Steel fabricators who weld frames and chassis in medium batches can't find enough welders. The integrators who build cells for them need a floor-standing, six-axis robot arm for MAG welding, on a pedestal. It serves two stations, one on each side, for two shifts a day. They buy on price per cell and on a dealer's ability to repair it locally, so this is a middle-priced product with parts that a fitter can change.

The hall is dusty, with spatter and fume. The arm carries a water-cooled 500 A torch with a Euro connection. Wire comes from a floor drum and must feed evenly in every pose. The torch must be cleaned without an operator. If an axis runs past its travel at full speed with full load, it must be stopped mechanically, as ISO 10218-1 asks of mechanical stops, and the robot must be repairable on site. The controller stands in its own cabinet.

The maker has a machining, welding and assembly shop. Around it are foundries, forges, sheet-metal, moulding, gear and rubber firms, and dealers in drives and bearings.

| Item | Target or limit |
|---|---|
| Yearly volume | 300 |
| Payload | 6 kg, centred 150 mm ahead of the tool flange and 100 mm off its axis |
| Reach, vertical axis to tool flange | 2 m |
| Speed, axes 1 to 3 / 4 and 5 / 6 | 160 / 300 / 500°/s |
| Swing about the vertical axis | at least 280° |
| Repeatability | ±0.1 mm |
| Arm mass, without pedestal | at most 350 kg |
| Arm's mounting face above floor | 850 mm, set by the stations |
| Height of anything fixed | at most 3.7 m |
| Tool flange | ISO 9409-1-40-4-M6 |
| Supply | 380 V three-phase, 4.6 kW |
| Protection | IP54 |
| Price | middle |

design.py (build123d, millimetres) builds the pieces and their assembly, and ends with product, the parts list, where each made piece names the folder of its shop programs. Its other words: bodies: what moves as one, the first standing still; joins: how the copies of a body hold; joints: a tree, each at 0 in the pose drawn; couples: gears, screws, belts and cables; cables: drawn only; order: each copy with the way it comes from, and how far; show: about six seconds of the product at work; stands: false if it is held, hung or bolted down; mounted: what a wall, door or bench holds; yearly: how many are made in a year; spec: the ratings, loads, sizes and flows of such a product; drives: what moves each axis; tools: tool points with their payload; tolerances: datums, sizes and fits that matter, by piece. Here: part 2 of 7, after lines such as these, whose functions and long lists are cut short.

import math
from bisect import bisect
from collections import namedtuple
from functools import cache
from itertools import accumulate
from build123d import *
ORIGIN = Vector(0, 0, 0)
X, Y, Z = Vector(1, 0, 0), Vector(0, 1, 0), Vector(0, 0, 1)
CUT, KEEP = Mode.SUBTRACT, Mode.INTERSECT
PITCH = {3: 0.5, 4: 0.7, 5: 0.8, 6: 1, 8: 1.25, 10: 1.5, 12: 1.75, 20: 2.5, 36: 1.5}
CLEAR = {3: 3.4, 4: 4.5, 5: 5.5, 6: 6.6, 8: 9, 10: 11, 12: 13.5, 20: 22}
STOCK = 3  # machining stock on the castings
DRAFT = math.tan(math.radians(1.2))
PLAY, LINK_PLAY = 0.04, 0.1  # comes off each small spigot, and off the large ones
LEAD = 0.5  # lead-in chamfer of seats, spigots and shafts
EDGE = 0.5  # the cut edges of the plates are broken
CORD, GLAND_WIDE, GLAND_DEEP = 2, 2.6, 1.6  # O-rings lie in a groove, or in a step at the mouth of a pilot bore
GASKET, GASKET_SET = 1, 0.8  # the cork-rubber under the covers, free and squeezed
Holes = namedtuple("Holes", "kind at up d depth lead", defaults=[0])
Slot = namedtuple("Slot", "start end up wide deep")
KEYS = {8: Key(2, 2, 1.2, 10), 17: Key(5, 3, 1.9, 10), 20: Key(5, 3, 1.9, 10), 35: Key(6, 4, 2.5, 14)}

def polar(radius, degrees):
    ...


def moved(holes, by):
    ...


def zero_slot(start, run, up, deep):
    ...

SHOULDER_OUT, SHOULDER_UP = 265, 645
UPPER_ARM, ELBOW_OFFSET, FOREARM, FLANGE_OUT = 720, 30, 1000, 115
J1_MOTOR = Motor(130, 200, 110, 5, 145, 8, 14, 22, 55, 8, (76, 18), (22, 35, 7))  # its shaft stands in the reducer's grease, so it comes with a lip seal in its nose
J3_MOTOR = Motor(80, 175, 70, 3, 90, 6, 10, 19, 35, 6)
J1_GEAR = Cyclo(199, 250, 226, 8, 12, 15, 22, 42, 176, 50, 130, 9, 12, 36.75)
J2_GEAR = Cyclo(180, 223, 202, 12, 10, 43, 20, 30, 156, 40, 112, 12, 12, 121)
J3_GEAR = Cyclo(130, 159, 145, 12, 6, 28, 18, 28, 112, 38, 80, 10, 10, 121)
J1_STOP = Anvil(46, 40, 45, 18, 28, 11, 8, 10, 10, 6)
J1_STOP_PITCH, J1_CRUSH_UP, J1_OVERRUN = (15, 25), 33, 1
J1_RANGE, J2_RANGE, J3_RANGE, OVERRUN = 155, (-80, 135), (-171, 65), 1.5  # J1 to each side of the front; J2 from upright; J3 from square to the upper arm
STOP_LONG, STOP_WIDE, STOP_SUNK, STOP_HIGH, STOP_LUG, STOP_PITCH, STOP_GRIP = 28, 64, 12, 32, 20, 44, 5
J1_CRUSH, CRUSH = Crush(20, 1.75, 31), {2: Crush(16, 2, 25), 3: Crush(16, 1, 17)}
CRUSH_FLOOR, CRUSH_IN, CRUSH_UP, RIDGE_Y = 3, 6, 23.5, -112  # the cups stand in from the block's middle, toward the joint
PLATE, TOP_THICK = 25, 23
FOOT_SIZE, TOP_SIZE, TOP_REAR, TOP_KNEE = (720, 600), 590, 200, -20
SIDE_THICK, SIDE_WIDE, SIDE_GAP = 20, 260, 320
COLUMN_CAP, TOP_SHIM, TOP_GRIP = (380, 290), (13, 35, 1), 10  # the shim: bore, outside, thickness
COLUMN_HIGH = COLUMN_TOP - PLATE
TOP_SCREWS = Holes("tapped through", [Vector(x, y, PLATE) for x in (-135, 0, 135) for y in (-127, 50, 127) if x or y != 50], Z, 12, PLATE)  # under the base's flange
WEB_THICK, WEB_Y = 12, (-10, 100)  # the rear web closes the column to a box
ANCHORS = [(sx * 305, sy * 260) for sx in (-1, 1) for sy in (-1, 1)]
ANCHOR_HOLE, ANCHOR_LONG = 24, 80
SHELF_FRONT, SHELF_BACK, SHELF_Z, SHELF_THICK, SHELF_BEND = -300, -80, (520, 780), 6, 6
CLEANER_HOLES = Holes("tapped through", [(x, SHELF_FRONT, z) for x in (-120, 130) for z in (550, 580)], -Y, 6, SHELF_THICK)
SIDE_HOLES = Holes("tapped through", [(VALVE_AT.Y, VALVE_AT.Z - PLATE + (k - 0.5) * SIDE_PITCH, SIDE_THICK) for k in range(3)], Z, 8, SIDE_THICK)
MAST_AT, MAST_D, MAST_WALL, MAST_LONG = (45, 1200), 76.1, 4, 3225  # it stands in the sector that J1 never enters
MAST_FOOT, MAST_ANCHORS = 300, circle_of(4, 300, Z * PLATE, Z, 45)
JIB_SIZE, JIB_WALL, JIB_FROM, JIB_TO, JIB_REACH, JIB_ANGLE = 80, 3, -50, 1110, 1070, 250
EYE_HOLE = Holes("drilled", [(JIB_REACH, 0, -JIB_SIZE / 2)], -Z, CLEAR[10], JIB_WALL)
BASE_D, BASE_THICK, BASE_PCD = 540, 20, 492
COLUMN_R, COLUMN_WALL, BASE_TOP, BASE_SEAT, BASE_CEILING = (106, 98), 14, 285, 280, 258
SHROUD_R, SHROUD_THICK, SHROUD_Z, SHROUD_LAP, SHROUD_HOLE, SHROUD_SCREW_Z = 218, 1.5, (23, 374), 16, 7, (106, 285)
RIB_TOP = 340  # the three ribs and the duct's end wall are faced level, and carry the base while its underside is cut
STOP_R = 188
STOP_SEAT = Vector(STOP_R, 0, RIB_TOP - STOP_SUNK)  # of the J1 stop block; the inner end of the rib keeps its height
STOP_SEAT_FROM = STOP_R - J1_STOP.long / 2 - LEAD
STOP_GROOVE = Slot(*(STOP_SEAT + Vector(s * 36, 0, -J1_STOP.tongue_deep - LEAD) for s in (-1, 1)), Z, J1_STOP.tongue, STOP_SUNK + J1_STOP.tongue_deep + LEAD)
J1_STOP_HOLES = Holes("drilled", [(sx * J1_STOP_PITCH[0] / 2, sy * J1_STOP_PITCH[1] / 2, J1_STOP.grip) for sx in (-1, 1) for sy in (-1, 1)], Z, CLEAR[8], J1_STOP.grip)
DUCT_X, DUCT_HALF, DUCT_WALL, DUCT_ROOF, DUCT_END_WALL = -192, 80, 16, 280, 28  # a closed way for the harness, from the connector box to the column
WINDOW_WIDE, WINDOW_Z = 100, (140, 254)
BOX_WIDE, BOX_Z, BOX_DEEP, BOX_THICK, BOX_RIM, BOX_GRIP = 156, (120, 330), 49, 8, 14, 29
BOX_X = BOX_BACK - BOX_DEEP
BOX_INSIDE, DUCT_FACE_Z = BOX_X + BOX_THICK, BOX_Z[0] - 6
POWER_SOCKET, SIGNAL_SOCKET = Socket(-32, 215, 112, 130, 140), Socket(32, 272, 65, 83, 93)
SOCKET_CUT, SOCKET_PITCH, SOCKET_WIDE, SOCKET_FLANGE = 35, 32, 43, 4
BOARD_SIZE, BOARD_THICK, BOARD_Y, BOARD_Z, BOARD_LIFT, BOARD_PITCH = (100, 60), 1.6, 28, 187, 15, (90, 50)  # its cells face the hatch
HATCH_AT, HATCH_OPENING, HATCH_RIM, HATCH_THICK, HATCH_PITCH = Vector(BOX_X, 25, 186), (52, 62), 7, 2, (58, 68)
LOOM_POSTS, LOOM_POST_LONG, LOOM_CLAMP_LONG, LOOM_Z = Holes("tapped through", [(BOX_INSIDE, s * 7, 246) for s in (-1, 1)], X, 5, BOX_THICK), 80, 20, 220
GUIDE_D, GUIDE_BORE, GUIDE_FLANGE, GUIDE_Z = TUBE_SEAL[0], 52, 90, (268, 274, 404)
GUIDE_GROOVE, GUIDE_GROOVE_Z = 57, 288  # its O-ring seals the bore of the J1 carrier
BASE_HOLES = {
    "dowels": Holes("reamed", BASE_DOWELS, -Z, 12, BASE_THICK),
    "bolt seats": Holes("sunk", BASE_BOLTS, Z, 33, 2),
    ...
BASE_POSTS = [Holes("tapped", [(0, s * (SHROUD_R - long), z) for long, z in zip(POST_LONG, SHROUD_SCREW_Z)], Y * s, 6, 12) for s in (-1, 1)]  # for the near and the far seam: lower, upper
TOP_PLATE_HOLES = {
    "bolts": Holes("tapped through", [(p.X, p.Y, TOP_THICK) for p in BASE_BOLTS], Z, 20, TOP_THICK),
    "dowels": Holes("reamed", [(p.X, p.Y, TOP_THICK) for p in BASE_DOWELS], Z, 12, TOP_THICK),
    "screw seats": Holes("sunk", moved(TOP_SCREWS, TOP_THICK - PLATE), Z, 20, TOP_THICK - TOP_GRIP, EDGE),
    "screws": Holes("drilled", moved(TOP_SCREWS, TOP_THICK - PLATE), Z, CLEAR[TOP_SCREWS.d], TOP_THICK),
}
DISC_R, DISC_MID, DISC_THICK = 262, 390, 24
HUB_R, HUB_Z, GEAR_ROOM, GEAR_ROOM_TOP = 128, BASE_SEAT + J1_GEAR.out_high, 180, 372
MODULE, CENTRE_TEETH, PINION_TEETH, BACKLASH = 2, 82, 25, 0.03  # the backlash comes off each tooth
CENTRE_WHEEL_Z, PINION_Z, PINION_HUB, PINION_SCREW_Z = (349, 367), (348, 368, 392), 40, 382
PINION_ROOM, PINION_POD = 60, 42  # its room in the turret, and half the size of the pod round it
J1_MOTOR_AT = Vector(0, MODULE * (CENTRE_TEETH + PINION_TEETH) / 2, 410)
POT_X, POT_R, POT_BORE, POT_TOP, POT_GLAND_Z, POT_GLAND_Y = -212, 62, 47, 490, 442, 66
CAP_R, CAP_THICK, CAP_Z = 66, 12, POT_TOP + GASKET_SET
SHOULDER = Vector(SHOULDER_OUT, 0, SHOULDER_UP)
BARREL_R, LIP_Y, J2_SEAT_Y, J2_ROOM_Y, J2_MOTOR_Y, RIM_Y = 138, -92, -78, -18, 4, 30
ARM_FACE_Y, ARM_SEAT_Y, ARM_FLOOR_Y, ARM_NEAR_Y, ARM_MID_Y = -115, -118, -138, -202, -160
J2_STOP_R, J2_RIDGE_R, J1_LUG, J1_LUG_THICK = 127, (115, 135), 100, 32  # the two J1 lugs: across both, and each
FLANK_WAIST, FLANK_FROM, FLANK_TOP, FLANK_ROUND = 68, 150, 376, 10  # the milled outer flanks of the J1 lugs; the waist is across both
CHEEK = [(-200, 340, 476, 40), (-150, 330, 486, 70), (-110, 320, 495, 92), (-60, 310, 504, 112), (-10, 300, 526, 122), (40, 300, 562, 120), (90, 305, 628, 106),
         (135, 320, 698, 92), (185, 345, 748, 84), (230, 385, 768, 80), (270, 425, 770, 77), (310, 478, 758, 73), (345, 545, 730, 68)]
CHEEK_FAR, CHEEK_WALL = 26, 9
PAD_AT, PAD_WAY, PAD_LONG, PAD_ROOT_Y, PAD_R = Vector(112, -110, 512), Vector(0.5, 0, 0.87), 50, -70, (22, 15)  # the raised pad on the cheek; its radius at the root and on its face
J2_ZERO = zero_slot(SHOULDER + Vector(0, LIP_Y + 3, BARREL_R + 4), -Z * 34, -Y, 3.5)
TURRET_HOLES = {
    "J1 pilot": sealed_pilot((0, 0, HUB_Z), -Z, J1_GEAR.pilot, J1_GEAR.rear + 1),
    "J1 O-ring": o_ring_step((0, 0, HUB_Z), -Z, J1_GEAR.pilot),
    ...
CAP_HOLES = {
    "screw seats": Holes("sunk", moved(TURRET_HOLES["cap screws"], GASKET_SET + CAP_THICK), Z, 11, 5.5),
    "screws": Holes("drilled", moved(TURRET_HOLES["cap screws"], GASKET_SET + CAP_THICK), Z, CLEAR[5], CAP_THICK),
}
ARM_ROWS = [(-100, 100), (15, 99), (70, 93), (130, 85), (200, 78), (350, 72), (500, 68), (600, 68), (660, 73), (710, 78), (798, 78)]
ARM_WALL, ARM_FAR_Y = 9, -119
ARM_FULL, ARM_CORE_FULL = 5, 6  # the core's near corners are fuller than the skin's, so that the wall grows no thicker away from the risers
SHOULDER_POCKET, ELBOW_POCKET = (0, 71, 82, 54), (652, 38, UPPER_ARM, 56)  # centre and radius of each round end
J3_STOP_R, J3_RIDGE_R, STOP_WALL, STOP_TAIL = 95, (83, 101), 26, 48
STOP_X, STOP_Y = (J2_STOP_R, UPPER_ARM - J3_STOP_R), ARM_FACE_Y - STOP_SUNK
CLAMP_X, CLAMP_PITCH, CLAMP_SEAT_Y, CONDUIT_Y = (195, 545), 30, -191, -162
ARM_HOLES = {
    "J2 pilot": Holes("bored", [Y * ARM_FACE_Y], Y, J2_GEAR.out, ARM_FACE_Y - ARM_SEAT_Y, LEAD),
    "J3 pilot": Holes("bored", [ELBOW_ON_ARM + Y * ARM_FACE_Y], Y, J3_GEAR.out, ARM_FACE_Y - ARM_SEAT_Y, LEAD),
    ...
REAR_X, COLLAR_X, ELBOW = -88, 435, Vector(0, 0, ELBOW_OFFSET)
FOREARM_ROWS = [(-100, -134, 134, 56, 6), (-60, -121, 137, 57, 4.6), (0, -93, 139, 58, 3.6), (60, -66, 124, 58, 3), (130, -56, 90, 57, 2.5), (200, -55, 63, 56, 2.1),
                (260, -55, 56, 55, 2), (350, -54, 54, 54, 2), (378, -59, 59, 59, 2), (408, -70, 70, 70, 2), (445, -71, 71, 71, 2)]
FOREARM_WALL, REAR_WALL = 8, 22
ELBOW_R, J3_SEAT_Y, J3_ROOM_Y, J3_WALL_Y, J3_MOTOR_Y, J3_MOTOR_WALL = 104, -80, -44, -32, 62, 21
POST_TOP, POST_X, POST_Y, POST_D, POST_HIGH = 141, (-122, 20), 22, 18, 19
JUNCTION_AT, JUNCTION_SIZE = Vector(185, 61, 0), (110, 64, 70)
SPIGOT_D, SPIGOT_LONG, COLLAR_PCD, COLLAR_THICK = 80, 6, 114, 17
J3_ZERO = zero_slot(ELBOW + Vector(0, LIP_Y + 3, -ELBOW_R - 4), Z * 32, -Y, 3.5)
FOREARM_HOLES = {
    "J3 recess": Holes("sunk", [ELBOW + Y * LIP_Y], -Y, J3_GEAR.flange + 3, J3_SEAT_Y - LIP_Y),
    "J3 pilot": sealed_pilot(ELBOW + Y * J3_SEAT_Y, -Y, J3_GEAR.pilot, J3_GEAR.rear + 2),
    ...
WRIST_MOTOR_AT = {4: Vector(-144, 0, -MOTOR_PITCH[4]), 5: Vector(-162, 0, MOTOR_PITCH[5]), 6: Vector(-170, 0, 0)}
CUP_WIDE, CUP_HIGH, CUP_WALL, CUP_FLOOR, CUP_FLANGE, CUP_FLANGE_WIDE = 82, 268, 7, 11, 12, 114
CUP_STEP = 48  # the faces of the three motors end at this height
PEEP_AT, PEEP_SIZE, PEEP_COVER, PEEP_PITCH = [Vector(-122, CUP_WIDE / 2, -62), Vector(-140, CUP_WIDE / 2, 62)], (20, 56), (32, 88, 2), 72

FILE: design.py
# ---------------------------------------------------------------- lofted bodies


def section(x, y0, y1, z0, z1, n, mid, slope, side):
    """The outline across X at x: y0 to y1 wide at height mid, z0 to z1 high. n: 2 an ellipse, 3 full, 6 nearly square; (above, below) if they differ. Both halves lean in from mid by slope, the draft."""
    y, half, edges = (y0 + y1) / 2, (y1 - y0) / 2, []
    for high, power in zip((z1 - mid, z0 - mid), n if isinstance(n, tuple) else (n, n)):
        if abs(high) < 1e-6:
            edges.append(Edge.make_line((x, y1, mid), (x, y0, mid)))
            continue
        lean = min(slope * abs(high), 0.6 * half)
        turns = [k * math.pi / 400 for k in range(401)]
        rise = [abs(math.sin(t)) ** (2 / power) if 0 < k < 400 else 0 for k, t in enumerate(turns)]
        fine = [Vector(x, y + (half - lean * r) * math.copysign(abs(math.cos(t)) ** (2 / power), math.cos(t)), mid + high * r) for t, r in zip(turns, rise)]
        run = [0, *accumulate((b - a).length for a, b in zip(fine, fine[1:]))]
        spots = [(bisect(run, s := run[-1] * k / 12) - 1, s) for k in range(1, 12)]
        points = [fine[0], *(fine[i] + (fine[i + 1] - fine[i]) * ((s - run[i]) / (run[i + 1] - run[i])) for i, s in spots), fine[-1]]
        ways = [Vector(0, -lean, way * high).normalized() * (run[-1] / 12) for way in (1, -1)]
        edges.append(Edge.make_spline(points, ways, parameters=list(range(13)), scale=False))
    return Wire([edges[side < 0], Edge.make_line((x, y0, mid), (x, y1, mid))] if side else edges)


def rounded(s, depth, how):
    """Rows that close the end s over depth: a "dome", a barrel about "y" or "z" (which narrows at its tip, for draft), or "flat" with an edge of that radius."""
    x, y0, y1, z0, z1, n, mid = s
    y, out = (y0 + y1) / 2, []
    for f in (0.12, 0.2, 0.3, 0.4, 0.5, 0.6, 0.7, 0.8, 0.87, 0.93, 0.97, 0.99, 1):
        fy, fz = {"dome": (f, f), "y": (1, f), "z": (f, 1 - (1 - f) ** 4 * 1.3), "flat": (1, 1)}[how]
        edge = abs(depth) * (1 - f) * (how == "flat")
        out.append((x + depth * (1 - math.sqrt(1 - f * f)), y + (y0 - y) * fy + edge, y + (y1 - y) * fy - edge, mid + (z0 - mid) * fz + edge, mid + (z1 - mid) * fz - edge, n, mid))
    return out


def even(rows):
    """Rows at even steps, on curves that pass through the given ones and never overshoot them: a loft through uneven sections bulges."""
    flat = [(*r[:5], *(r[5] if isinstance(r[5], tuple) else (r[5], r[5])), r[6]) for r in rows]
    steps = [math.hypot(b[0] - a[0], max(abs(v - u) for u, v in zip(a[1:5], b[1:5]))) for a, b in zip(flat, flat[1:])]
    rates = [[(v - u) / h for u, v in zip(a, b)] for a, b, h in zip(flat, flat[1:], steps)]
    slopes = [rates[0], *([2 * p * q / (p + q) if p * q > 0 else 0 for p, q in zip(a, b)] for a, b in zip(rates, rates[1:])), rates[-1]]
    out, count = [], min(max(round(sum(steps) / 15), 20), 40)
    for i in range(count):
        s, k = i * sum(steps) / (count - 1), 0
        while k < len(steps) - 1 and s > steps[k]:
            s, k = s - steps[k], k + 1
        t, h = s / steps[k], steps[k]
        r = [(1 + 2 * t) * (1 - t) ** 2 * a + t * (1 - t) ** 2 * h * p + t * t * (3 - 2 * t) * b + t * t * (t - 1) * h * q for a, b, p, q in zip(flat[k], flat[k + 1], slopes[k], slopes[k + 1])]
        out.append((*r[:5], (r[5], r[6]), r[7]))
    return out


def laid(rows, wall, start, end, past):
    rows = [(*r[:5], r[5] if len(r) > 5 else 2.5, r[6] if len(r) > 6 else (r[3] + r[4]) / 2) for r in rows]
    if wall:
        slope = lambda k, i: (rows[min(k + 1, len(rows) - 1)][i] - rows[max(k - 1, 0)][i]) / (rows[min(k + 1, len(rows) - 1)][0] - rows[max(k - 1, 0)][0])
        rows = [(r[0], *(r[i] + wall * math.hypot(1, slope(k, i)) * (1 if i % 2 else -1) for i in range(1, 5)), *r[5:]) for k, r in enumerate(rows)]
    for way, how in ((1, start), (-1, end)):
        first, rest = (rows[0], rows[1:]) if way > 0 else (rows[-1], rows[-2::-1])
        first = (first[0] + way * (wall if how else -past * bool(wall)), *first[1:])
        rows = ((rounded(first, way * max(how[0] - wall, 1), how[1]) if how else [first]) + rest)[::way]
    return even(rows)


def body(rows, wall=0.0, start=None, end=None, side=0, past=1.0, draft=1.5, at=Plane.XY):
    """A smooth solid along X through rows (x, y0, y1, z0, z1, n, mid); n and mid may be left off; mid = z0 (a flat bottom) is for solid bodies with square or dome ends only.
    start, end: (depth, "dome", "y", "z" or "flat") closes that end inside the first or last x, round or with an edge radius, and the next row lies further in than depth; None cuts it square and leaves it open.
    With wall: the room inside, which runs past an open end. side: 1 or -1 gives only what lies above or below mid; a room then reaches 1 past it, so that a half shell is the one less the other. at: where X, Y and Z lie."""
    rows = [(*r[:6], r[6] - side * bool(wall)) for r in laid(rows, wall, start, end, past)]
    near = [(rows[max(k - 1, 0)], rows[min(k + 1, len(rows) - 1)]) for k in range(len(rows))]
    steep = [min(math.hypot(1, max(abs(b[1] - a[1]), abs(b[2] - a[2])) / (b[0] - a[0])), 4) for a, b in near]
    return Solid.make_loft([at * section(*r, math.tan(math.radians(draft)) * s, side) for r, s in zip(rows, steep)])


# ---------------------------------------------------------------- features


def outline(points, plane=Plane.XY):
    """A polygon; a third number rounds that corner."""
    with BuildSketch(plane) as sketch:
        Polygon(*[p[:2] for p in points], align=None)
        for x, y, radius in (p for p in points if len(p) > 2):
            fillet(sketch.vertices().sort_by_distance((x, y, 0))[0], radius)
    return sketch.sketch


def panel(x0, x1, y0, y1, radius=0, plane=Plane.XY):
    with BuildSketch(plane) as sketch:
        with Locations(((x0 + x1) / 2, (y0 + y1) / 2)):
            RectangleRounded(abs(x1 - x0), abs(y1 - y0), radius) if radius else Rectangle(abs(x1 - x0), abs(y1 - y0))
    return sketch.sketch


def oval(x0, r0, x1, r1, plane=Plane.XY):
    """Two circles on the x axis and the tangents between them."""
    sine = (r0 - r1) / (x1 - x0)
    cosine = math.sqrt(1 - sine**2)
    with BuildSketch(plane) as sketch:
        with BuildLine():
            left = ThreePointArc((x0 + r0 * sine, r0 * cosine), (x0 - r0, 0), (x0 + r0 * sine, -r0 * cosine))
            right = ThreePointArc((x1 + r1 * sine, -r1 * cosine), (x1 + r1, 0), (x1 + r1 * sine, r1 * cosine))
            Line(left @ 1, right @ 0)
            Line(right @ 1, left @ 0)
        make_face()
    return sketch.sketch


def side_plane(y):
    """Sketches on it are drawn in x and z, and extrude toward -y."""
    return Plane.XZ.offset(-y)


def spin(points, at=ORIGIN, up=Z, mode=Mode.ADD):
    """Revolves an outline of (radius, height along up) about the axis through at."""
    plane = Plane(Vector(at), z_dir=up)
    revolve(outline(points, Plane(plane.origin, plane.x_dir, -plane.y_dir)), Axis(plane.origin, up), mode=mode)


def rod(d, start, end, at=ORIGIN, up=Z, mode=Mode.ADD):
    with Locations(Plane(Vector(at) + up * (start + end) / 2, z_dir=up)):
        Cylinder(d / 2, abs(end - start), mode=mode)


def sleeve(bore, d, start, end, up=Z, lead=0):
    inner, outer = bore / 2, d / 2
    spin([(inner, start), *([(outer - lead, start), (outer, start + lead), (outer, end - lead), (outer - lead, end)] if lead else [(outer, start), (outer, end)]), (inner, end)], up=up)


def boss(d, start, end, at, up, edge=2):
    """A cast boss, d across at its end, with draft toward its start."""
    spin([(0, start), (d / 2 + DRAFT * (end - start), start), (d / 2, end, edge), (0, end)], at, up)


def block(x0, x1, y0, y1, z0, z1, mode=Mode.ADD):
    with Locations(((x0 + x1) / 2, (y0 + y1) / 2, (z0 + z1) / 2)):
        Box(abs(x1 - x0), abs(y1 - y0), abs(z1 - z0), mode=mode)


def ridge(x0, x1, z0, z1, y0, y1, radius=4, mode=Mode.ADD):
    """A cast pad along y, of this size at y1, with draft toward y0."""
    grow = DRAFT * abs(y1 - y0)
    loft([panel(x0 - grow, x1 + grow, z0 - grow, z1 + grow, radius, side_plane(y0)), panel(x0, x1, z0, z1, radius, side_plane(y1))], ruled=True, mode=mode)


def lens(half, middle, axis, pull, reach=600, slope=-DRAFT):
    """A slab across axis that is 2 x half thick on the parting, and changes by slope to both sides of it along pull."""
    plane = Plane(Vector(middle), x_dir=pull, z_dir=pull.cross(axis))
    far = half + slope * reach
    with BuildPart() as slab:
        extrude(outline([(-reach, -far), (0, -half), (reach, -far), (reach, far), (0, half), (-reach, far)], plane), 1200, both=True)
    return slab.part


def drill_depth(holes):
    """How deep the drill's full diameter goes under a blind thread or reamed hole."""
    return holes.depth + (3 * PITCH[holes.d] if holes.kind == "tapped" else 2)


def core_size(holes):
    return round(holes.d - PITCH[holes.d] + 0.01, 1) if holes.kind.startswith("tapped") else holes.d - 0.2


def drill(*patterns):
    tools = []
    for holes in patterns:
        r = holes.d / 2
        profile = [(0, 0), *([(r + holes.lead, 0), (r, -holes.lead)] if holes.lead else [(r, 0)]), (r, -holes.depth)]
        if holes.kind in ("tapped", "reamed blind"):
            core, deep = core_size(holes) / 2, drill_depth(holes)
            profile += [(core, -holes.depth), (core, -deep), (0, -deep - core * math.tan(math.radians(20)))]
        else:
            profile += [(0, -holes.depth)]
        with BuildPart(mode=Mode.PRIVATE) as tool:
            spin(profile)
        tools += [Plane(Vector(p), z_dir=holes.up) * tool.part.solid() for p in holes.at]
    if tools:
        add(tools, mode=CUT)


def slot_floor(slot):
    run = slot.end - slot.start
    return oval(0, slot.wide / 2, run.length, slot.wide / 2, Plane(slot.start, x_dir=run.normalized(), z_dir=slot.up))


def mill_slots(*slots):
    for slot in slots:
        extrude(slot_floor(slot), slot.deep, dir=slot.up, mode=CUT)


def through(holes, thick):
    """The clearance holes, in a piece of this thickness, for the screws of a tapped pattern."""
    return Holes("drilled", moved(holes, thick), holes.up, CLEAR[holes.d], thick)


def keyway(motor, start, end):
    """Bore and keyway for a motor's shaft; the key lies toward +y."""
    rod(motor.shaft, start, end, mode=CUT)
    block(-motor.key / 2, motor.key / 2, 0, motor.shaft / 2 + 0.4 * motor.key, start, end, CUT)


def key_top(d):
    """How far a key stands from the axis of a shaft of this size."""
    return d / 2 - KEYS[d].sunk + KEYS[d].high


def keyed_bore(d, start, end):
    """A hub's bore along z, with its keyway toward +y."""
    rod(d, start, end, mode=CUT)
    block(-KEYS[d].wide / 2, KEYS[d].wide / 2, 0, key_top(d) + 0.2, start, end, CUT)


def keyseat(d, middle, along=Z, up=Y):
    """The seat for a key, in a shaft of this size."""
    key, floor = KEYS[d], up * (d / 2 - KEYS[d].sunk)
    half = (key.long - key.wide) / 2
    return Slot(floor + along * (middle - half), floor + along * (middle + half), up, key.wide, key.sunk)


def flank(module, teeth, backlash, steps=6):
    """(radius, half angle) along one side of an involute tooth, from root to tip."""
    pitch, pressure = module * teeth / 2, math.radians(20)
    base, root, tip = pitch * math.cos(pressure), pitch - 1.25 * module, pitch + module
    involute = lambda r: math.tan(math.acos(base / r)) - math.acos(base / r)
    half = (math.pi * module / 2 - backlash) / (2 * pitch) + involute(pitch)
    low = max(base, root)
    radii = [low + (tip - low) * (k / steps) ** 1.3 for k in range(steps + 1)]
    return [(root, half)] * (root < base) + [(r, half - involute(r)) for r in radii]


def gear_outline(module, teeth, plane, steps=6):
    side = flank(module, teeth, BACKLASH, steps)
    tooth = [(r, -a) for r, a in side] + side[::-1]
    return outline([polar(r, math.degrees(a) + 360 * k / teeth) for k in range(teeth) for r, a in tooth], plane)


# ---------------------------------------------------------------- pedestal and mast


def plate_with_holes(sketch, thick, centres, d):
    with BuildPart() as plate:
        extrude(sketch, thick)
        drill(Holes("drilled", [(x, y, thick) for x, y in centres], Z, d, thick))
    return plate.part


def rims(plate):
    """The outlines of a plate's underside and top."""
    return [plate.faces().sort_by(Axis.Z)[k].outer_wire() for k in (0, -1)]


def dressed(blank, *holes):
    """A cut plate with the edges of both faces broken."""
    with BuildPart() as plate:
        add(blank)
        chamfer([edge for rim in rims(plate.part) for edge in rim.edges()], EDGE)
        drill(*holes)
    return plate.part


def foot_plate_blank():
    return plate_with_holes(panel(-FOOT_SIZE[0] / 2, FOOT_SIZE[0] / 2, -FOOT_SIZE[1] / 2, FOOT_SIZE[1] / 2, 10), PLATE, ANCHORS, ANCHOR_HOLE)


def make_foot_plate():
    return dressed(foot_plate_blank())


def top_plate_blank():
    half = TOP_SIZE / 2
    corners = [(-half, -half, 10), (half, -half, 10), (half, TOP_KNEE, 60), (TOP_REAR, half, 30), (-TOP_REAR, half, 30), (-half, TOP_KNEE, 60)]
    with BuildPart() as plate:
        extrude(outline(corners), PLATE)
    return plate.part


def make_top_plate():
    with BuildPart() as plate:
        add(top_plate_blank())
        block(-TOP_SIZE, TOP_SIZE, -TOP_SIZE, TOP_SIZE, TOP_THICK, PLATE, CUT)
        drill(TOP_PLATE_HOLES["bolts"], TOP_PLATE_HOLES["dowels"])
        chamfer(plate.faces().sort_by(Axis.Z)[0].edges() + rims(plate.part)[1].edges(), EDGE)
        drill(TOP_PLATE_HOLES["screw seats"], TOP_PLATE_HOLES["screws"])
    return plate.part


def column_cap_blank():
    long, wide = COLUMN_CAP
    return plate_with_holes(panel(-long / 2, long / 2, -wide / 2, wide / 2, 10), PLATE, [(0, 50)], 60)  # the hole vents the column


def make_column_cap():
    return dressed(column_cap_blank(), TOP_SCREWS)


def side_plate_blank():
    with BuildPart() as plate:
        extrude(panel(-SIDE_WIDE / 2, SIDE_WIDE / 2, 0, COLUMN_HIGH), SIDE_THICK)
    return plate.part


def make_side_plate():
    return dressed(side_plate_blank(), SIDE_HOLES)


def make_web():
    with BuildPart() as plate:
        extrude(panel(-SIDE_GAP / 2, SIDE_GAP / 2, 0, COLUMN_HIGH), WEB_THICK)
    return plate.part


def channel(half, front, back, thick, bend):
    """The section of a bent U: outside from -half to half, its face at front, its legs reaching to back."""
    inner = half - thick
    return [(-half, back), (-half, front, bend + thick), (half, front, bend + thick), (half, back), (inner, back), (inner, front + thick, bend), (-inner, front + thick, bend), (-inner, back)]


def make_cleaner_bracket():
    with BuildPart() as bracket:
        extrude(outline(channel(SIDE_GAP / 2, SHELF_FRONT, SHELF_BACK, SHELF_THICK, SHELF_BEND), Plane.XY.offset(SHELF_Z[0])), SHELF_Z[1] - SHELF_Z[0], dir=Z)
        drill(CLEANER_HOLES)
    return bracket.part


def mast_foot_blank():
    half = MAST_FOOT / 2
    return plate_with_holes(panel(-half, half, -half, half, 20), PLATE, [(0, 0), *((p.X, p.Y) for p in MAST_ANCHORS)], ANCHOR_HOLE)  # the middle hole drains the mast


def make_mast_foot():
    return dressed(mast_foot_blank())


def make_mast():
    with BuildPart() as mast:
        sleeve(MAST_D - 2 * MAST_WALL, MAST_D, 0, MAST_LONG)
    return mast.part


def make_jib():
    half, inner = JIB_SIZE / 2, JIB_SIZE / 2 - JIB_WALL
    with BuildPart() as jib:
        extrude(panel(-half, half, -half, half, JIB_WALL + 1, Plane.YZ.offset(JIB_FROM)), JIB_TO - JIB_FROM)
        extrude(panel(-inner, inner, -inner, inner, 1, Plane.YZ.offset(JIB_FROM)), JIB_TO - JIB_FROM, mode=CUT)
        drill(EYE_HOLE)
    return jib.part


# ---------------------------------------------------------------- base


def rib(out, faces, root, crown):
    """A cast rib toward out. faces: (distance out, height) of two places on its outer face. root, crown: its inner end and half thickness, in the flange and at its top."""
    (r0, z0), (r1, z1) = faces
    sections = []
    for z, (inner, half) in ((BASE_THICK - 5, root), (RIB_TOP + STOCK, crown)):
        outer = r0 + (r1 - r0) * (z - z0) / (z1 - z0)
        sections.append(panel(inner, outer, -half, half, 2, Plane(Z * z, x_dir=out, z_dir=Z)))
    loft(sections, ruled=True)


def duct_plan(z, rear, front, half, radius):
    """The duct's outline at a height: it widens downward, for draft."""
    grow = DRAFT * (RIB_TOP + STOCK - z)
    return panel(rear - grow, front, -half - grow, half + grow, radius, Plane.XY.offset(z))


@cache
def base_skin():
    """The base as the pattern shapes it; it parts on the underside of the flange."""
    with BuildPart() as duct:
        loft([duct_plan(z, DUCT_X - STOCK, -30, DUCT_HALF, 8) for z in (BASE_THICK - 5, RIB_TOP + STOCK)], ruled=True)
        wall = DUCT_X + DUCT_END_WALL
        extrude(outline([(wall, RIB_TOP + 10), (wall + 2, DUCT_ROOF, 8), (0, DUCT_ROOF), (0, RIB_TOP + 10)], side_plane(100)), 200, dir=-Y, mode=CUT)
    with BuildPart() as skin:
        spin([(0, -STOCK), (BASE_D / 2 + 0.5, -STOCK), (BASE_D / 2 - 0.1, BASE_THICK, 4), (COLUMN_R[0], BASE_THICK, 12), (COLUMN_R[1], BASE_TOP + STOCK, 2), (0, BASE_TOP + STOCK)])
        add(duct.part)
        rib(X, ((STOP_R + 26, 0), (STOP_R + 19, RIB_TOP)), (88, 27), (STOP_R - 26, 20))
        for holes in BASE_POSTS:
            rib(holes.up, [(Vector(p).dot(holes.up) - 0.2, p[2]) for p in holes.at], (80, 13), (162, 7.5))
    return skin.part


@cache
def base_room():
    with BuildPart() as room:
        low, high = (r - COLUMN_WALL for r in COLUMN_R)
        spin([(0, -STOCK), (low, -STOCK), (high, BASE_CEILING, 8), (0, BASE_CEILING)])
        loft([duct_plan(z, DUCT_X + DUCT_WALL + 2, 0, DUCT_HALF - DUCT_WALL, 10) for z in (BASE_THICK, BASE_CEILING)], ruled=True)
    return room.part


def duct_window():
    return panel(-WINDOW_WIDE / 2, WINDOW_WIDE / 2, *WINDOW_Z, 12, Plane.YZ.offset(DUCT_X + DUCT_WALL + 3))


def make_base():
    with BuildPart() as base:
        add(base_skin())
        add(base_room(), mode=CUT)
        rod(BASE_D + 10, -10, 0, mode=CUT)
        rod(2 * COLUMN_R[0], BASE_TOP, BASE_TOP + 10, mode=CUT)
        rod(BASE_D, RIB_TOP, RIB_TOP + 10, mode=CUT)
        block(-BASE_D / 2, DUCT_X, -100, 100, DUCT_FACE_Z, RIB_TOP, CUT)
        extrude(duct_window(), -30, mode=CUT)
        block(STOP_SEAT_FROM, BASE_D / 2, -J1_STOP.wide, J1_STOP.wide, STOP_SEAT.Z, RIB_TOP, CUT)
        mill_slots(STOP_GROOVE)
        drill(*BASE_HOLES.values(), *BASE_POSTS)
    return base.part


def shroud(radius):
    """Half of the drum, round +x, with a straight lap at each seam."""
    with BuildPart() as shell:
        revolve(panel(-radius, -radius - SHROUD_THICK, *SHROUD_Z, plane=Plane.YZ), Axis.Z, 180)
        for s in (-1, 1):
            block(-SHROUD_LAP, 0, s * radius, s * (radius + SHROUD_THICK), *SHROUD_Z)
            drill(Holes("drilled", [(-SHROUD_LAP / 2, s * (radius + 3), z) for z in SHROUD_SCREW_Z], Y * s, SHROUD_HOLE, 5))
    return shell.part


def make_front_shroud():
    return shroud(SHROUD_R)


SHROUD_WINDOW = (22, BOX_Z[0] - 2, BOX_Z[1] + 2)  # half its angle, bottom, top


def make_rear_shroud():
    half, bottom, top = SHROUD_WINDOW
    with BuildPart() as shell:
        add(shroud(SHROUD_R + SHROUD_THICK))
        extrude(outline([(0, 0), polar(300, -half), polar(300, half)], Plane.XY.offset(bottom)), top - bottom, mode=CUT)
    return shell.part


def socket_screws(socket):
    return Holes("tapped through", [(BOX_X, socket.y + s * SOCKET_PITCH / 2, socket.z + t * socket.pitch / 2) for s in (-1, 1) for t in (-1, 1)], -X, 4, BOX_THICK)


BOARD_HOLES = [(s * BOARD_PITCH[0] / 2, t * BOARD_PITCH[1] / 2) for s in (-1, 1) for t in (-1, 1)]
HATCH_HOLES = [(s * HATCH_PITCH[0] / 2, t * HATCH_PITCH[1] / 2) for s in (-1, 1) for t in (-1, 1)]
BOX_MOUTHS = moved(BASE_HOLES["box screws"], DUCT_X - BOX_X)
BOX_HOLES = {
    "screw seats": Holes("sunk", BOX_MOUTHS, -X, 10, BOX_DEEP - BOX_GRIP),
    "screws": Holes("drilled", BOX_MOUTHS, -X, CLEAR[5], BOX_DEEP),
    "power socket screws": socket_screws(POWER_SOCKET),
    "signal socket screws": socket_screws(SIGNAL_SOCKET),
    "board spacers": Holes("tapped", [(BOX_INSIDE, BOARD_Y + across, BOARD_Z + along) for along, across in BOARD_HOLES], X, 3, 5),
    "hatch screws": Holes("tapped through", [HATCH_AT + Vector(0, *p) for p in HATCH_HOLES], -X, 3, BOX_THICK),
    "loom posts": LOOM_POSTS,
}


def box_outline(plane, less=0):
    return panel(less - BOX_WIDE / 2, BOX_WIDE / 2 - less, BOX_Z[0] + less, BOX_Z[1] - less, 12 if less else 10, plane)


def socket_cut_out(socket, x):
    return panel(socket.y - SOCKET_CUT / 2, socket.y + SOCKET_CUT / 2, socket.z - socket.cut / 2, socket.z + socket.cut / 2, 4.5, Plane.YZ.offset(x))


def hatch_outline(plane, rim=0):
    wide, high = (size / 2 + rim for size in HATCH_OPENING)
    return panel(-wide, wide, -high, high, 4 if rim else 6, plane)


def make_battery_hatch():
    return plate_with_holes(hatch_outline(Plane.XY, HATCH_RIM), HATCH_THICK, HATCH_HOLES, CLEAR[3])


def make_hatch_gasket():
    with BuildPart() as gasket:
        add(plate_with_holes(hatch_outline(Plane.XY, HATCH_RIM), GASKET, HATCH_HOLES, CLEAR[3]))
        extrude(hatch_outline(Plane.XY), GASKET, mode=CUT)
    return gasket.part


def make_connector_box():
    with BuildPart() as box:
        extrude(box_outline(Plane.YZ.offset(BOX_X)), BOX_DEEP)
        extrude(box_outline(Plane.YZ.offset(BOX_INSIDE), BOX_RIM), BOX_DEEP, mode=CUT)
        for socket in (POWER_SOCKET, SIGNAL_SOCKET):
            extrude(socket_cut_out(socket, BOX_X), BOX_THICK, mode=CUT)
        extrude(hatch_outline(Plane(HATCH_AT, x_dir=Y, z_dir=X)), BOX_THICK, mode=CUT)
        drill(*BOX_HOLES.values())
    return box.part


def make_box_gasket():
    with BuildPart() as gasket:
        extrude(box_outline(Plane.XY), GASKET)
        extrude(box_outline(Plane.XY, BOX_RIM), GASKET, mode=CUT)
        drill(Holes("drilled", [(p.Y, p.Z, GASKET) for p in BOX_MOUTHS], Z, CLEAR[5], GASKET))
    return gasket.part


CELL_Y, CELL_RIVETS = (4, -15), Holes("drilled", [(-23.25, 6, BOARD_THICK), (23.25, -6, BOARD_THICK)], Z, 2.6, BOARD_THICK)  # two AA holders


def make_battery_board():
    with BuildPart() as board:
        add(plate_with_holes(panel(-BOARD_SIZE[0] / 2, BOARD_SIZE[0] / 2, -BOARD_SIZE[1] / 2, BOARD_SIZE[1] / 2), BOARD_THICK, BOARD_HOLES, 3.2))
        drill(CELL_RIVETS._replace(at=[Vector(p) + Y * y for p in CELL_RIVETS.at for y in CELL_Y]))
    return board.part


GUIDE_OUTSIDE = [(GUIDE_D / 2 - 1, GUIDE_Z[2]), (GUIDE_D / 2, GUIDE_Z[2] - 3), (GUIDE_D / 2, GUIDE_Z[1]), ((GUIDE_FLANGE - LINK_PLAY) / 2, GUIDE_Z[1]),
                 ((GUIDE_FLANGE - LINK_PLAY) / 2, GUIDE_Z[0] + LEAD), ((GUIDE_FLANGE - LINK_PLAY) / 2 - LEAD, GUIDE_Z[0])]
GUIDE_INSIDE = [(GUIDE_BORE / 2 + 1.5, GUIDE_Z[2]), (GUIDE_BORE / 2, GUIDE_Z[2] - 1.5), (GUIDE_BORE / 2, GUIDE_Z[0] + 1.5), (GUIDE_BORE / 2 + 1.5, GUIDE_Z[0])]
GUIDE_HOLES = through(BASE_HOLES["guide screws"], GUIDE_Z[1] - GUIDE_Z[0])


def turned(outside, inside, up, *holes):
    """A lathe piece: both outlines run from its high end to its low end; no inside leaves it solid."""
    with BuildPart() as piece:
        spin([*outside, *(inside[::-1] or [(0, outside[-1][1]), (0, outside[0][1])])], up=up)
        drill(*holes)
    return piece.part


def make_harness_tube():
    with BuildPart() as tube:
        add(turned(GUIDE_OUTSIDE, GUIDE_INSIDE, Z, GUIDE_HOLES))
        spin([(r, GUIDE_GROOVE_Z + s * GLAND_WIDE / 2) for r, s in ((GUIDE_GROOVE / 2, -1), (GUIDE_D, -1), (GUIDE_D, 1), (GUIDE_GROOVE / 2, 1))], mode=CUT)
    return tube.part


# ---------------------------------------------------------------- turret


def cheek_rows():
    return [(x, bottom, top, -CHEEK_FAR, near, 4, 0) for x, bottom, top, near in CHEEK]

def stop_ridge(centre, radii, crush, first, last):
    """The cast ridge round a reducer, in the sector that the stop block never enters: its ends lie flat on the cups when the block is at these two angles."""
    reach, middle = STOP_LUG / 2 + crush.long, (first + last) / 2
    apex = Vector(polar(reach / math.sin(math.radians(last - middle)), middle))
    with BuildSketch(Plane(centre + Y * RIDGE_Y, x_dir=X, z_dir=-Y)) as crown:
        Circle(radii[1])
        Circle(radii[0], mode=CUT)
        Polygon(apex, *(apex + Vector(polar(300, angle)) for angle in (first, middle, last)), align=None, mode=KEEP)
    extrude(crown.sketch, LIP_Y - RIDGE_Y + 8, dir=Y, taper=-1.2)


def cast_recess(pilot, seat_y, rear, room_y, flange):
    """The outline, along -y, of the cast recess for a cycloidal reducer, with stock on its seat and pilot."""
    r, f = pilot / 2 - STOCK, flange / 2 - 2
    return [(0, -room_y), (r - 6, -room_y, 3), (r - 5.5, -seat_y - rear + 1), (r - 1, -seat_y - rear + 1), (r, -seat_y + STOCK), (f, -seat_y + STOCK), (f + 1, 120), (0, 120)]


def cheek_pad(wall=0):
    """The raised pad; with wall, the core that hollows it from behind."""
    slant = lambda y: Plane((PAD_AT.X, y, PAD_AT.Z), x_dir=PAD_WAY, z_dir=-Y)
    loft([oval(-PAD_LONG / 2, r - wall, PAD_LONG / 2, r - wall, slant(y)) for r, y in zip(PAD_R, (PAD_ROOT_Y, PAD_AT.Y + wall))], ruled=True)


@cache
def turret_skin():
    """The turret as the pattern shapes it; it parts on y = 0."""
    with BuildPart() as disc:
        low, high = DISC_MID - DISC_THICK / 2 - 1, DISC_MID + DISC_THICK / 2 + 1
        spin([(0, low), (DISC_R, low, 11), (DISC_R, high, 11), (0, high)])
        add(lens(DISC_THICK / 2, Z * DISC_MID, Z, Y, 400), mode=KEEP)
    with BuildPart() as cheek:
        add(body(cheek_rows(), at=Plane.XZ))
        block(-300, 400, -200, 100, 250, DISC_MID, CUT)
    with BuildPart() as hub:
        rod(2 * HUB_R, HUB_Z - 20, DISC_MID)
        add(lens(DISC_MID - HUB_Z + 2 * STOCK, Z * DISC_MID, Z, Y, 400), mode=KEEP)
    with BuildPart() as pot:
        rod(2 * POT_R, HUB_Z, POT_TOP + 20, (POT_X, 0, 0))
        add(lens((POT_TOP + 4 - 381) / 2, Z * (POT_TOP + 4 + 381) / 2, Z, Y, 400), mode=KEEP)
    with BuildPart() as skin:
        add([disc.part, cheek.part, hub.part, pot.part])
        spin([(0, -RIM_Y), (BARREL_R - 1, -RIM_Y, 6), (BARREL_R + 1, 0), (BARREL_R - 1, -LIP_Y, 6), (0, -LIP_Y)], SHOULDER, -Y)
        half = J1_MOTOR.square / 2 + 2
        ridge(-half, half, DISC_MID - 3, J1_MOTOR_AT.Z + STOCK, 0, J1_MOTOR_AT.Y + half, 2)
        ridge(-PINION_POD, PINION_POD, HUB_Z + 6, DISC_MID, 0, J1_MOTOR_AT.Y + PINION_POD, 20)
        for s in (-1, 1):  # stop lugs
            middle = s * (J1_LUG - J1_LUG_THICK) / 2
            ridge(middle - J1_LUG_THICK / 2, middle + J1_LUG_THICK / 2, RIB_TOP + 9, DISC_MID, 20 - HUB_R, -STOP_R - 12)
        for s in (-1, 1):
            boss(54, 0, POT_GLAND_Y + STOCK, (POT_X, 0, POT_GLAND_Z), Y * s)
        cheek_pad()
        stop_ridge(SHOULDER, J2_RIDGE_R, CRUSH[2], 90 - J2_RANGE[0] + OVERRUN, 450 - J2_RANGE[1] - OVERRUN)
        spin(cast_recess(J2_GEAR.pilot, J2_SEAT_Y, J2_GEAR.rear, J2_ROOM_Y, J2_GEAR.flange), SHOULDER, -Y, CUT)
        spin([(0, J2_MOTOR_Y + STOCK), (BARREL_R - 18, J2_MOTOR_Y + STOCK, 6), (BARREL_R - 16, RIM_Y + 5), (0, RIM_Y + 5)], SHOULDER, Y, CUT)
    return skin.part


@cache
def turret_room():
    """The harness's way from the J1 hub through the cheek to the pot."""
    floor = DISC_MID + DISC_THICK / 2 + 1
    with BuildPart() as room:
        add(body(cheek_rows()[:-1], CHEEK_WALL, at=Plane.XZ))
        block(-300, 400, -200, 100, 250, floor, CUT)
        rod(2 * BARREL_R - 24, -120, 60, SHOULDER, Y, CUT)
        block(SHOULDER_OUT + 25, 400, -200, 100, 250, 900, CUT)
        block(-300, 400, -200, 100, SHOULDER_UP + 25, 900, CUT)
        cheek_pad(CHEEK_WALL)
        rod(2 * POT_BORE, floor - 4, POT_TOP + 5, (POT_X, 0, 0))
        pilot, wheel = J1_GEAR.pilot / 2 - STOCK, GEAR_ROOM / 2 - STOCK
        step = HUB_Z + J1_GEAR.rear + 1 - STOCK
        spin([(0, HUB_Z - 7), (pilot, HUB_Z - 7), (pilot, step), (wheel, step), (wheel, GEAR_ROOM_TOP - STOCK), (GUIDE_D / 2 - 1, GEAR_ROOM_TOP - STOCK), (GUIDE_D / 2 - 1, floor + 1), (0, floor + 1)])
    return room.part


def lug_flank(side):
    """What is milled off the outer side of one J1 lug: its slope lies flat on a crush cup, and its waist clears the stop block while the cup folds."""
    angle, reach = math.radians(180 - J1_RANGE - J1_OVERRUN), J1_STOP.web / 2 + J1_CRUSH.long
    slope = lambda half: (side * half, -(reach + half * math.cos(angle)) / math.sin(angle))
    end, clear = slope(J1_LUG / 2 + STOCK), side * (J1_LUG / 2 + 3 * FLANK_ROUND)
    corners = [(side * FLANK_WAIST / 2, -FLANK_FROM), slope(FLANK_WAIST / 2), end, (clear, end[1]), (clear, -FLANK_FROM)]
    return outline([(*p, FLANK_ROUND) for p in corners], Plane.XY.offset(FLANK_TOP))


def make_turret():
    half = J1_MOTOR.square / 2 + 1
    with BuildPart() as turret:
        add(turret_skin())
        add(turret_room(), mode=CUT)
        rod(2 * HUB_R + 4, HUB_Z - 20, HUB_Z, mode=CUT)
        block(-90, 90, J1_MOTOR_AT.Y - half, J1_MOTOR_AT.Y + half + 10, J1_MOTOR_AT.Z, J1_MOTOR_AT.Z + 20, CUT)
        rod(2 * CAP_R + 2, POT_TOP, POT_TOP + 20, (POT_X, 0, 0), mode=CUT)
        for s in (-1, 1):
            rod(60, POT_GLAND_Y, POT_GLAND_Y + 10, (POT_X, 0, POT_GLAND_Z), Y * s, CUT)
            extrude(lug_flank(s), FLANK_TOP - RIB_TOP, dir=-Z, mode=CUT)
        drill(*TURRET_HOLES.values())
        mill_slots(J2_ZERO)
    return turret.part


CAP_OUTSIDE = [(CAP_R - 4, CAP_Z + CAP_THICK), (CAP_R, CAP_Z + CAP_THICK - 4), (CAP_R, CAP_Z + LEAD), (CAP_R - LEAD, CAP_Z)]


def cap_holes():
    return [holes._replace(at=[Vector(p) - X * POT_X for p in holes.at]) for holes in CAP_HOLES.values()]


def make_pot_cap():
    return turned(CAP_OUTSIDE, [], Z, *cap_holes())


def make_pot_gasket():
    with BuildPart() as gasket:
        sleeve(2 * POT_BORE, 2 * POT_R + 2, 0, GASKET)
        drill(Holes("drilled", [(p.X - POT_X, p.Y, GASKET) for p in TURRET_HOLES["cap screws"].at], Z, CLEAR[5], GASKET))
    return gasket.part


PINION_R = MODULE * (PINION_TEETH + 2) / 2
PINION_OUTSIDE = [(PINION_HUB / 2 - 1, PINION_Z[2]), (PINION_HUB / 2, PINION_Z[2] - 1), (PINION_HUB / 2, PINION_Z[1]), (PINION_R, PINION_Z[1]), (PINION_R, PINION_Z[0])]
PINION_INSIDE = [(J1_MOTOR.shaft / 2 + LEAD, PINION_Z[2]), (J1_MOTOR.shaft / 2, PINION_Z[2] - LEAD), (J1_MOTOR.shaft / 2, PINION_Z[0])]
PINION_SCREW = Holes("tapped through", [(-PINION_HUB / 2, 0, PINION_SCREW_Z)], -X, 6, 11)
PINION_KEYWAY = J1_MOTOR.shaft / 2 + 3.3


def make_j1_pinion():
    with BuildPart() as pinion:
        extrude(gear_outline(MODULE, PINION_TEETH, Plane.XY.offset(PINION_Z[0])), PINION_Z[1] - PINION_Z[0])
        rod(PINION_HUB, PINION_Z[1], PINION_Z[2])
        add(turned(PINION_OUTSIDE, PINION_INSIDE, Z), mode=KEEP)
        block(0, PINION_KEYWAY, -J1_MOTOR.key / 2, J1_MOTOR.key / 2, PINION_Z[0], PINION_Z[2], CUT)
        drill(PINION_SCREW)
    return pinion.part


# ---------------------------------------------------------------- upper arm


def arm_body(wall=0):
    full = (ARM_CORE_FULL if wall else ARM_FULL, ARM_FULL)
    rows = [(x, -half, half, -ARM_FAR_Y, -ARM_NEAR_Y, full, -ARM_MID_Y) for x, half in ARM_ROWS]
    return body(rows, wall, start=(ARM_ROWS[0][1], "z"), end=(ARM_ROWS[-1][1], "z"), at=Plane.XZ)


def arm_pads(y, grow=0):
    """The pads that meet the two reducers; each runs on to its stop block."""
    return [oval(0, 84 + grow, STOP_X[0], STOP_TAIL + grow, side_plane(y)), oval(STOP_X[1], STOP_TAIL + grow, UPPER_ARM, 63 + grow, side_plane(y))]


def stop_pocket(x):
    return panel(x - STOP_LONG / 2 - 4.5, x + STOP_LONG / 2 + 4.5, -STOP_WIDE / 2 - LINK_PLAY, STOP_WIDE / 2 + LINK_PLAY, 4.5, side_plane(STOP_Y))


def arm_pocket(pocket, start, end):
    """A pocket's core from the height start outward to end; it narrows as its print leaves the arm."""
    x0, r0, x1, r1 = pocket
    less = lambda y: DRAFT * (ARM_NEAR_Y - y)
    loft([oval(x0, r0 - less(y), x1, r1 - less(y), side_plane(y)) for y in (start, end)], ruled=True)


@cache
def arm_skin():
    """The upper arm as the pattern shapes it; it parts along its middle."""
    with BuildPart() as skin:
        add(arm_body())
        for deep, face in zip(arm_pads(ARM_FACE_Y - 28, 5), arm_pads(ARM_FACE_Y + STOCK)):
            loft([deep, face], ruled=True)
    return skin.part


@cache
def arm_room(past=2):
    with BuildPart() as room:
        add(arm_body(ARM_WALL))
        for x, d, s in ((0, 170, -1), (UPPER_ARM, 130, 1)):  # thick floors under the bolt circles
            rod(d, ARM_FLOOR_Y - STOCK, ARM_FACE_Y, X * x, Y, CUT)
            block(x, x + s * 120, ARM_FLOOR_Y - STOCK, ARM_FACE_Y, -120, 120, CUT)
        for x0, x1 in ((0, STOP_X[0] + STOP_LONG), (STOP_X[1] - STOP_LONG, UPPER_ARM)):  # and under the stops
            block(x0, x1, ARM_FACE_Y - STOP_WALL, ARM_FACE_Y, -STOP_PITCH, STOP_PITCH, CUT)
        for x in CLAMP_X:
            block(x - 16, x + 16, ARM_NEAR_Y, CLAMP_SEAT_Y, -28, 28, CUT)
        for pocket in (SHOULDER_POCKET, ELBOW_POCKET):
            arm_pocket(pocket, ARM_MID_Y - 6, ARM_NEAR_Y - past)
    return room.part


def make_upper_arm():
    with BuildPart() as arm:
        add(arm_skin())
        add(arm_room(), mode=CUT)
        block(-120, UPPER_ARM + 100, ARM_FACE_Y, ARM_FACE_Y + 10, -120, 120, CUT)
        for x in STOP_X:
            extrude(stop_pocket(x), STOP_SUNK, dir=Y, mode=CUT)
        drill(*ARM_HOLES.values())
    return arm.part


STOP_SCREWS = [Vector(0, s * STOP_PITCH / 2, STOP_SUNK) for s in (-1, 1)]
STOP_HOLES = {"screw seats": Holes("sunk", STOP_SCREWS, Z, 15, STOP_SUNK - STOP_GRIP), "screws": Holes("drilled", STOP_SCREWS, Z, CLEAR[8], STOP_SUNK)}
CRUSH_THREAD = Holes("tapped through", [(-CRUSH_IN, STOP_LUG / 2, CRUSH_UP)], Y, 5, STOP_LUG)
STOP_ZERO = zero_slot((-STOP_LONG / 2 - 3, 0, STOP_HIGH - 3), X * (STOP_LONG + 6), Z, 3)


def stop_block_outline(z):
    return panel(-STOP_LONG / 2, STOP_LONG / 2, (PLAY - STOP_WIDE) / 2, (STOP_WIDE - PLAY) / 2, plane=Plane.XY.offset(z))


def make_stop_block():
    with BuildPart() as stop:
        extrude(stop_block_outline(0), STOP_SUNK)
        block(-STOP_LONG / 2, STOP_LONG / 2, -STOP_LUG / 2, STOP_LUG / 2, 0, STOP_HIGH)
        drill(*STOP_HOLES.values(), CRUSH_THREAD)
        mill_slots(STOP_ZERO)
    return stop.part


J1_CRUSH_THREAD = CRUSH_THREAD._replace(at=[(0, J1_STOP.web / 2, J1_CRUSH_UP)], depth=J1_STOP.web)


def j1_stop_plan(wide, z):
    return panel(-J1_STOP.long / 2, J1_STOP.long / 2, -wide / 2, wide / 2, plane=Plane.XY.offset(z))


def j1_stop_bay(side):
    """The room between the cheeks for a cup and, under it, two screw heads."""
    half = J1_STOP.long / 2 - J1_STOP.cheek
    return panel(-half, half, side * J1_STOP.web / 2, side * (J1_STOP.wide / 2 + 6), 4.5, Plane.XY.offset(J1_STOP.grip))


def make_j1_stop_block():
    with BuildPart() as stop:
        extrude(j1_stop_plan(J1_STOP.wide, 0), J1_STOP.shoulder)
        extrude(j1_stop_plan(J1_STOP.neck, 0), J1_STOP.high)
        extrude(j1_stop_plan(J1_STOP.tongue - LINK_PLAY, 0), -J1_STOP.tongue_deep)
        chamfer(stop.edges().group_by(Axis.Z)[0], LEAD)
        for s in (-1, 1):
            extrude(j1_stop_bay(s), J1_STOP.high, mode=CUT)
        drill(J1_STOP_HOLES, J1_CRUSH_THREAD)
    return stop.part


def crush_cup(crush):
    with BuildPart() as piece:
        rod(crush.d, 0, crush.long)
        drill(Holes("sunk", [Z * crush.long], Z, crush.d - 2 * crush.wall, crush.long - CRUSH_FLOOR), Holes("drilled", [Z * CRUSH_FLOOR], Z, CLEAR[CRUSH_THREAD.d], CRUSH_FLOOR))
    return piece.part


def make_j1_crush_cup():
    return crush_cup(J1_CRUSH)


def make_j2_crush_cup():
    return crush_cup(CRUSH[2])


def make_j3_crush_cup():
    return crush_cup(CRUSH[3])


# ---------------------------------------------------------------- forearm


def forearm_rows():
    return [(x, bottom, top, -half, half, full, 0) for x, bottom, top, half, full in FOREARM_ROWS]


def with_drafted_ends(start, end, pull):
    """Keeps what lies between two end faces across x, each with stock and with draft from the parting."""
    add(lens((end - start) / 2 + STOCK + 1, X * (start + end) / 2, X, pull, 200), mode=KEEP)


@cache
def forearm_skin():
    """The forearm housing as the pattern shapes it; it parts on y = 0."""
    with BuildPart() as skin:
        add(body(forearm_rows(), at=Plane.XZ))
        spin([(0, 10), (ELBOW_R + 2.5, 10), (ELBOW_R - 1, -LIP_Y, 6), (0, -LIP_Y)], ELBOW, -Y)
        half = J3_MOTOR.square / 2 + 3
        ridge(-half, half, ELBOW.Z - half, ELBOW.Z + half, 20, J3_MOTOR_Y + STOCK, 8)
        ridge(JUNCTION_AT.X - 48, JUNCTION_AT.X + 48, -16, 16, 20, JUNCTION_AT.Y + STOCK, 8)
        for s in (-1, 1):
            ridge(POST_X[1] - 14, POST_X[1] + 14, 100, POST_TOP + STOCK, 0, s * (POST_Y + 13), 3)
        stop_ridge(ELBOW, J3_RIDGE_R, CRUSH[3], J3_RANGE[1] + OVERRUN - 90, J3_RANGE[0] - OVERRUN + 270)
        spin(cast_recess(J3_GEAR.pilot, J3_SEAT_Y, J3_GEAR.rear, J3_ROOM_Y, J3_GEAR.flange), ELBOW, -Y, CUT)
        with_drafted_ends(REAR_X, COLLAR_X, Y)
    return skin.part


@cache
def forearm_room():
    with BuildPart() as room:
        add(body(forearm_rows()[:8], FOREARM_WALL, at=Plane.XZ))
        block(-120, REAR_X + REAR_WALL, -80, 80, -160, 160, CUT)
        rod(J3_GEAR.pilot + 36, -100, J3_WALL_Y, ELBOW, Y, CUT)
        block(-46, 46, J3_MOTOR_Y - J3_MOTOR_WALL, 80, ELBOW.Z - 46, ELBOW.Z + 46, CUT)
        block(POST_X[1] - 14, POST_X[1] + 14, -60, 60, POST_TOP - 18, 160, CUT)
        rod(37, REAR_X - 5, 0, up=X)
        spin([(0, 330), (42, 330), (42, 365), (SPIGOT_D / 2 - 4, 385), (SPIGOT_D / 2 - 4, COLLAR_X + 5), (0, COLLAR_X + 5)], up=X)
    return room.part


def make_forearm_housing():
    with BuildPart() as housing:
        add(forearm_skin())
        add(forearm_room(), mode=CUT)
        block(REAR_X - 20, REAR_X, -120, 80, -160, 160, CUT)
        block(COLLAR_X, COLLAR_X + 20, -80, 80, -80, 80, CUT)
        block(-60, 60, J3_MOTOR_Y, 80, ELBOW.Z - 60, ELBOW.Z + 60, CUT)
        block(JUNCTION_AT.X - 60, JUNCTION_AT.X + 60, JUNCTION_AT.Y, 80, -30, 30, CUT)
        block(POST_X[1] - 20, POST_X[1] + 20, -45, 45, POST_TOP, 160, CUT)
        drill(*FOREARM_HOLES.values())
        mill_slots(J3_ZERO)
    return housing.part


def cup_steps():
    """For each wrist motor: the x of its face, and the bottom and top of that part of the belt housing."""
    half, edge = CUP_HIGH / 2, CUP_STEP - 0.5
    return [(WRIST_MOTOR_AT[4].X, -half, half), (WRIST_MOTOR_AT[5].X, -edge + 3, half - 0.5), (WRIST_MOTOR_AT[6].X, -edge, edge)]


def cup(less, floor, start):
    """The stepped cup, less a wall and a floor, drawn from the open face rearward."""
    for k, (x, bottom, top) in enumerate(cup_steps()):
        half, taper = CUP_WIDE / 2 - less - 0.4 * k, DRAFT * (start - x)
        loft([panel(-half + t, half - t, bottom + less + t, top - less - t, 22 - less, Plane.YZ.offset(at)) for at, t in ((start, 0), (x + floor, taper))], ruled=True)


@cache
def belt_housing_skin():
    """The belt housing as the pattern shapes it; it parts on its open face."""
    face, half, high = REAR_X + STOCK, CUP_FLANGE_WIDE / 2, CUP_HIGH / 2 + 1
    with BuildPart() as skin:
        loft([panel(-half + t, half - t, -high + t, high - t, 36, Plane.YZ.offset(x)) for x, t in ((face, 0), (REAR_X - CUP_FLANGE, 0.4))], ruled=True)
        cup(0, -STOCK, face)
        loft([panel(-35 + t, 35 - t, 100, POST_TOP + STOCK + 1 - t, 4, Plane.YZ.offset(x)) for x, t in ((face, 0), (POST_X[0] - 13, 1.1))], ruled=True)
        wide, tall, _ = PEEP_COVER
        for p in PEEP_AT:
            end = p.X - wide / 2 - 1
            loft([panel(20, p.Y + 2 + t, p.Z - tall / 2 - 2 - t, p.Z + tall / 2 + 2 + t, 2, Plane.YZ.offset(x)) for x, t in ((face, DRAFT * (face - end)), (end, 0))], ruled=True)
    return skin.part


@cache
def belt_housing_room():
    with BuildPart() as room:
        cup(CUP_WALL, CUP_FLOOR, REAR_X + STOCK)
        block(-200, 0, -60, 60, POST_TOP - 17, 160, CUT)
    return room.part


PEEP_END, PEEP_DEEP = REAR_X - CUP_FLANGE - 2, 10  # where the seat of the two covers ends; how deep a window is milled


def peep_window(plane):
    wide, tall = PEEP_SIZE
    return panel(-wide / 2, wide / 2, -tall / 2, tall / 2, 7, plane)
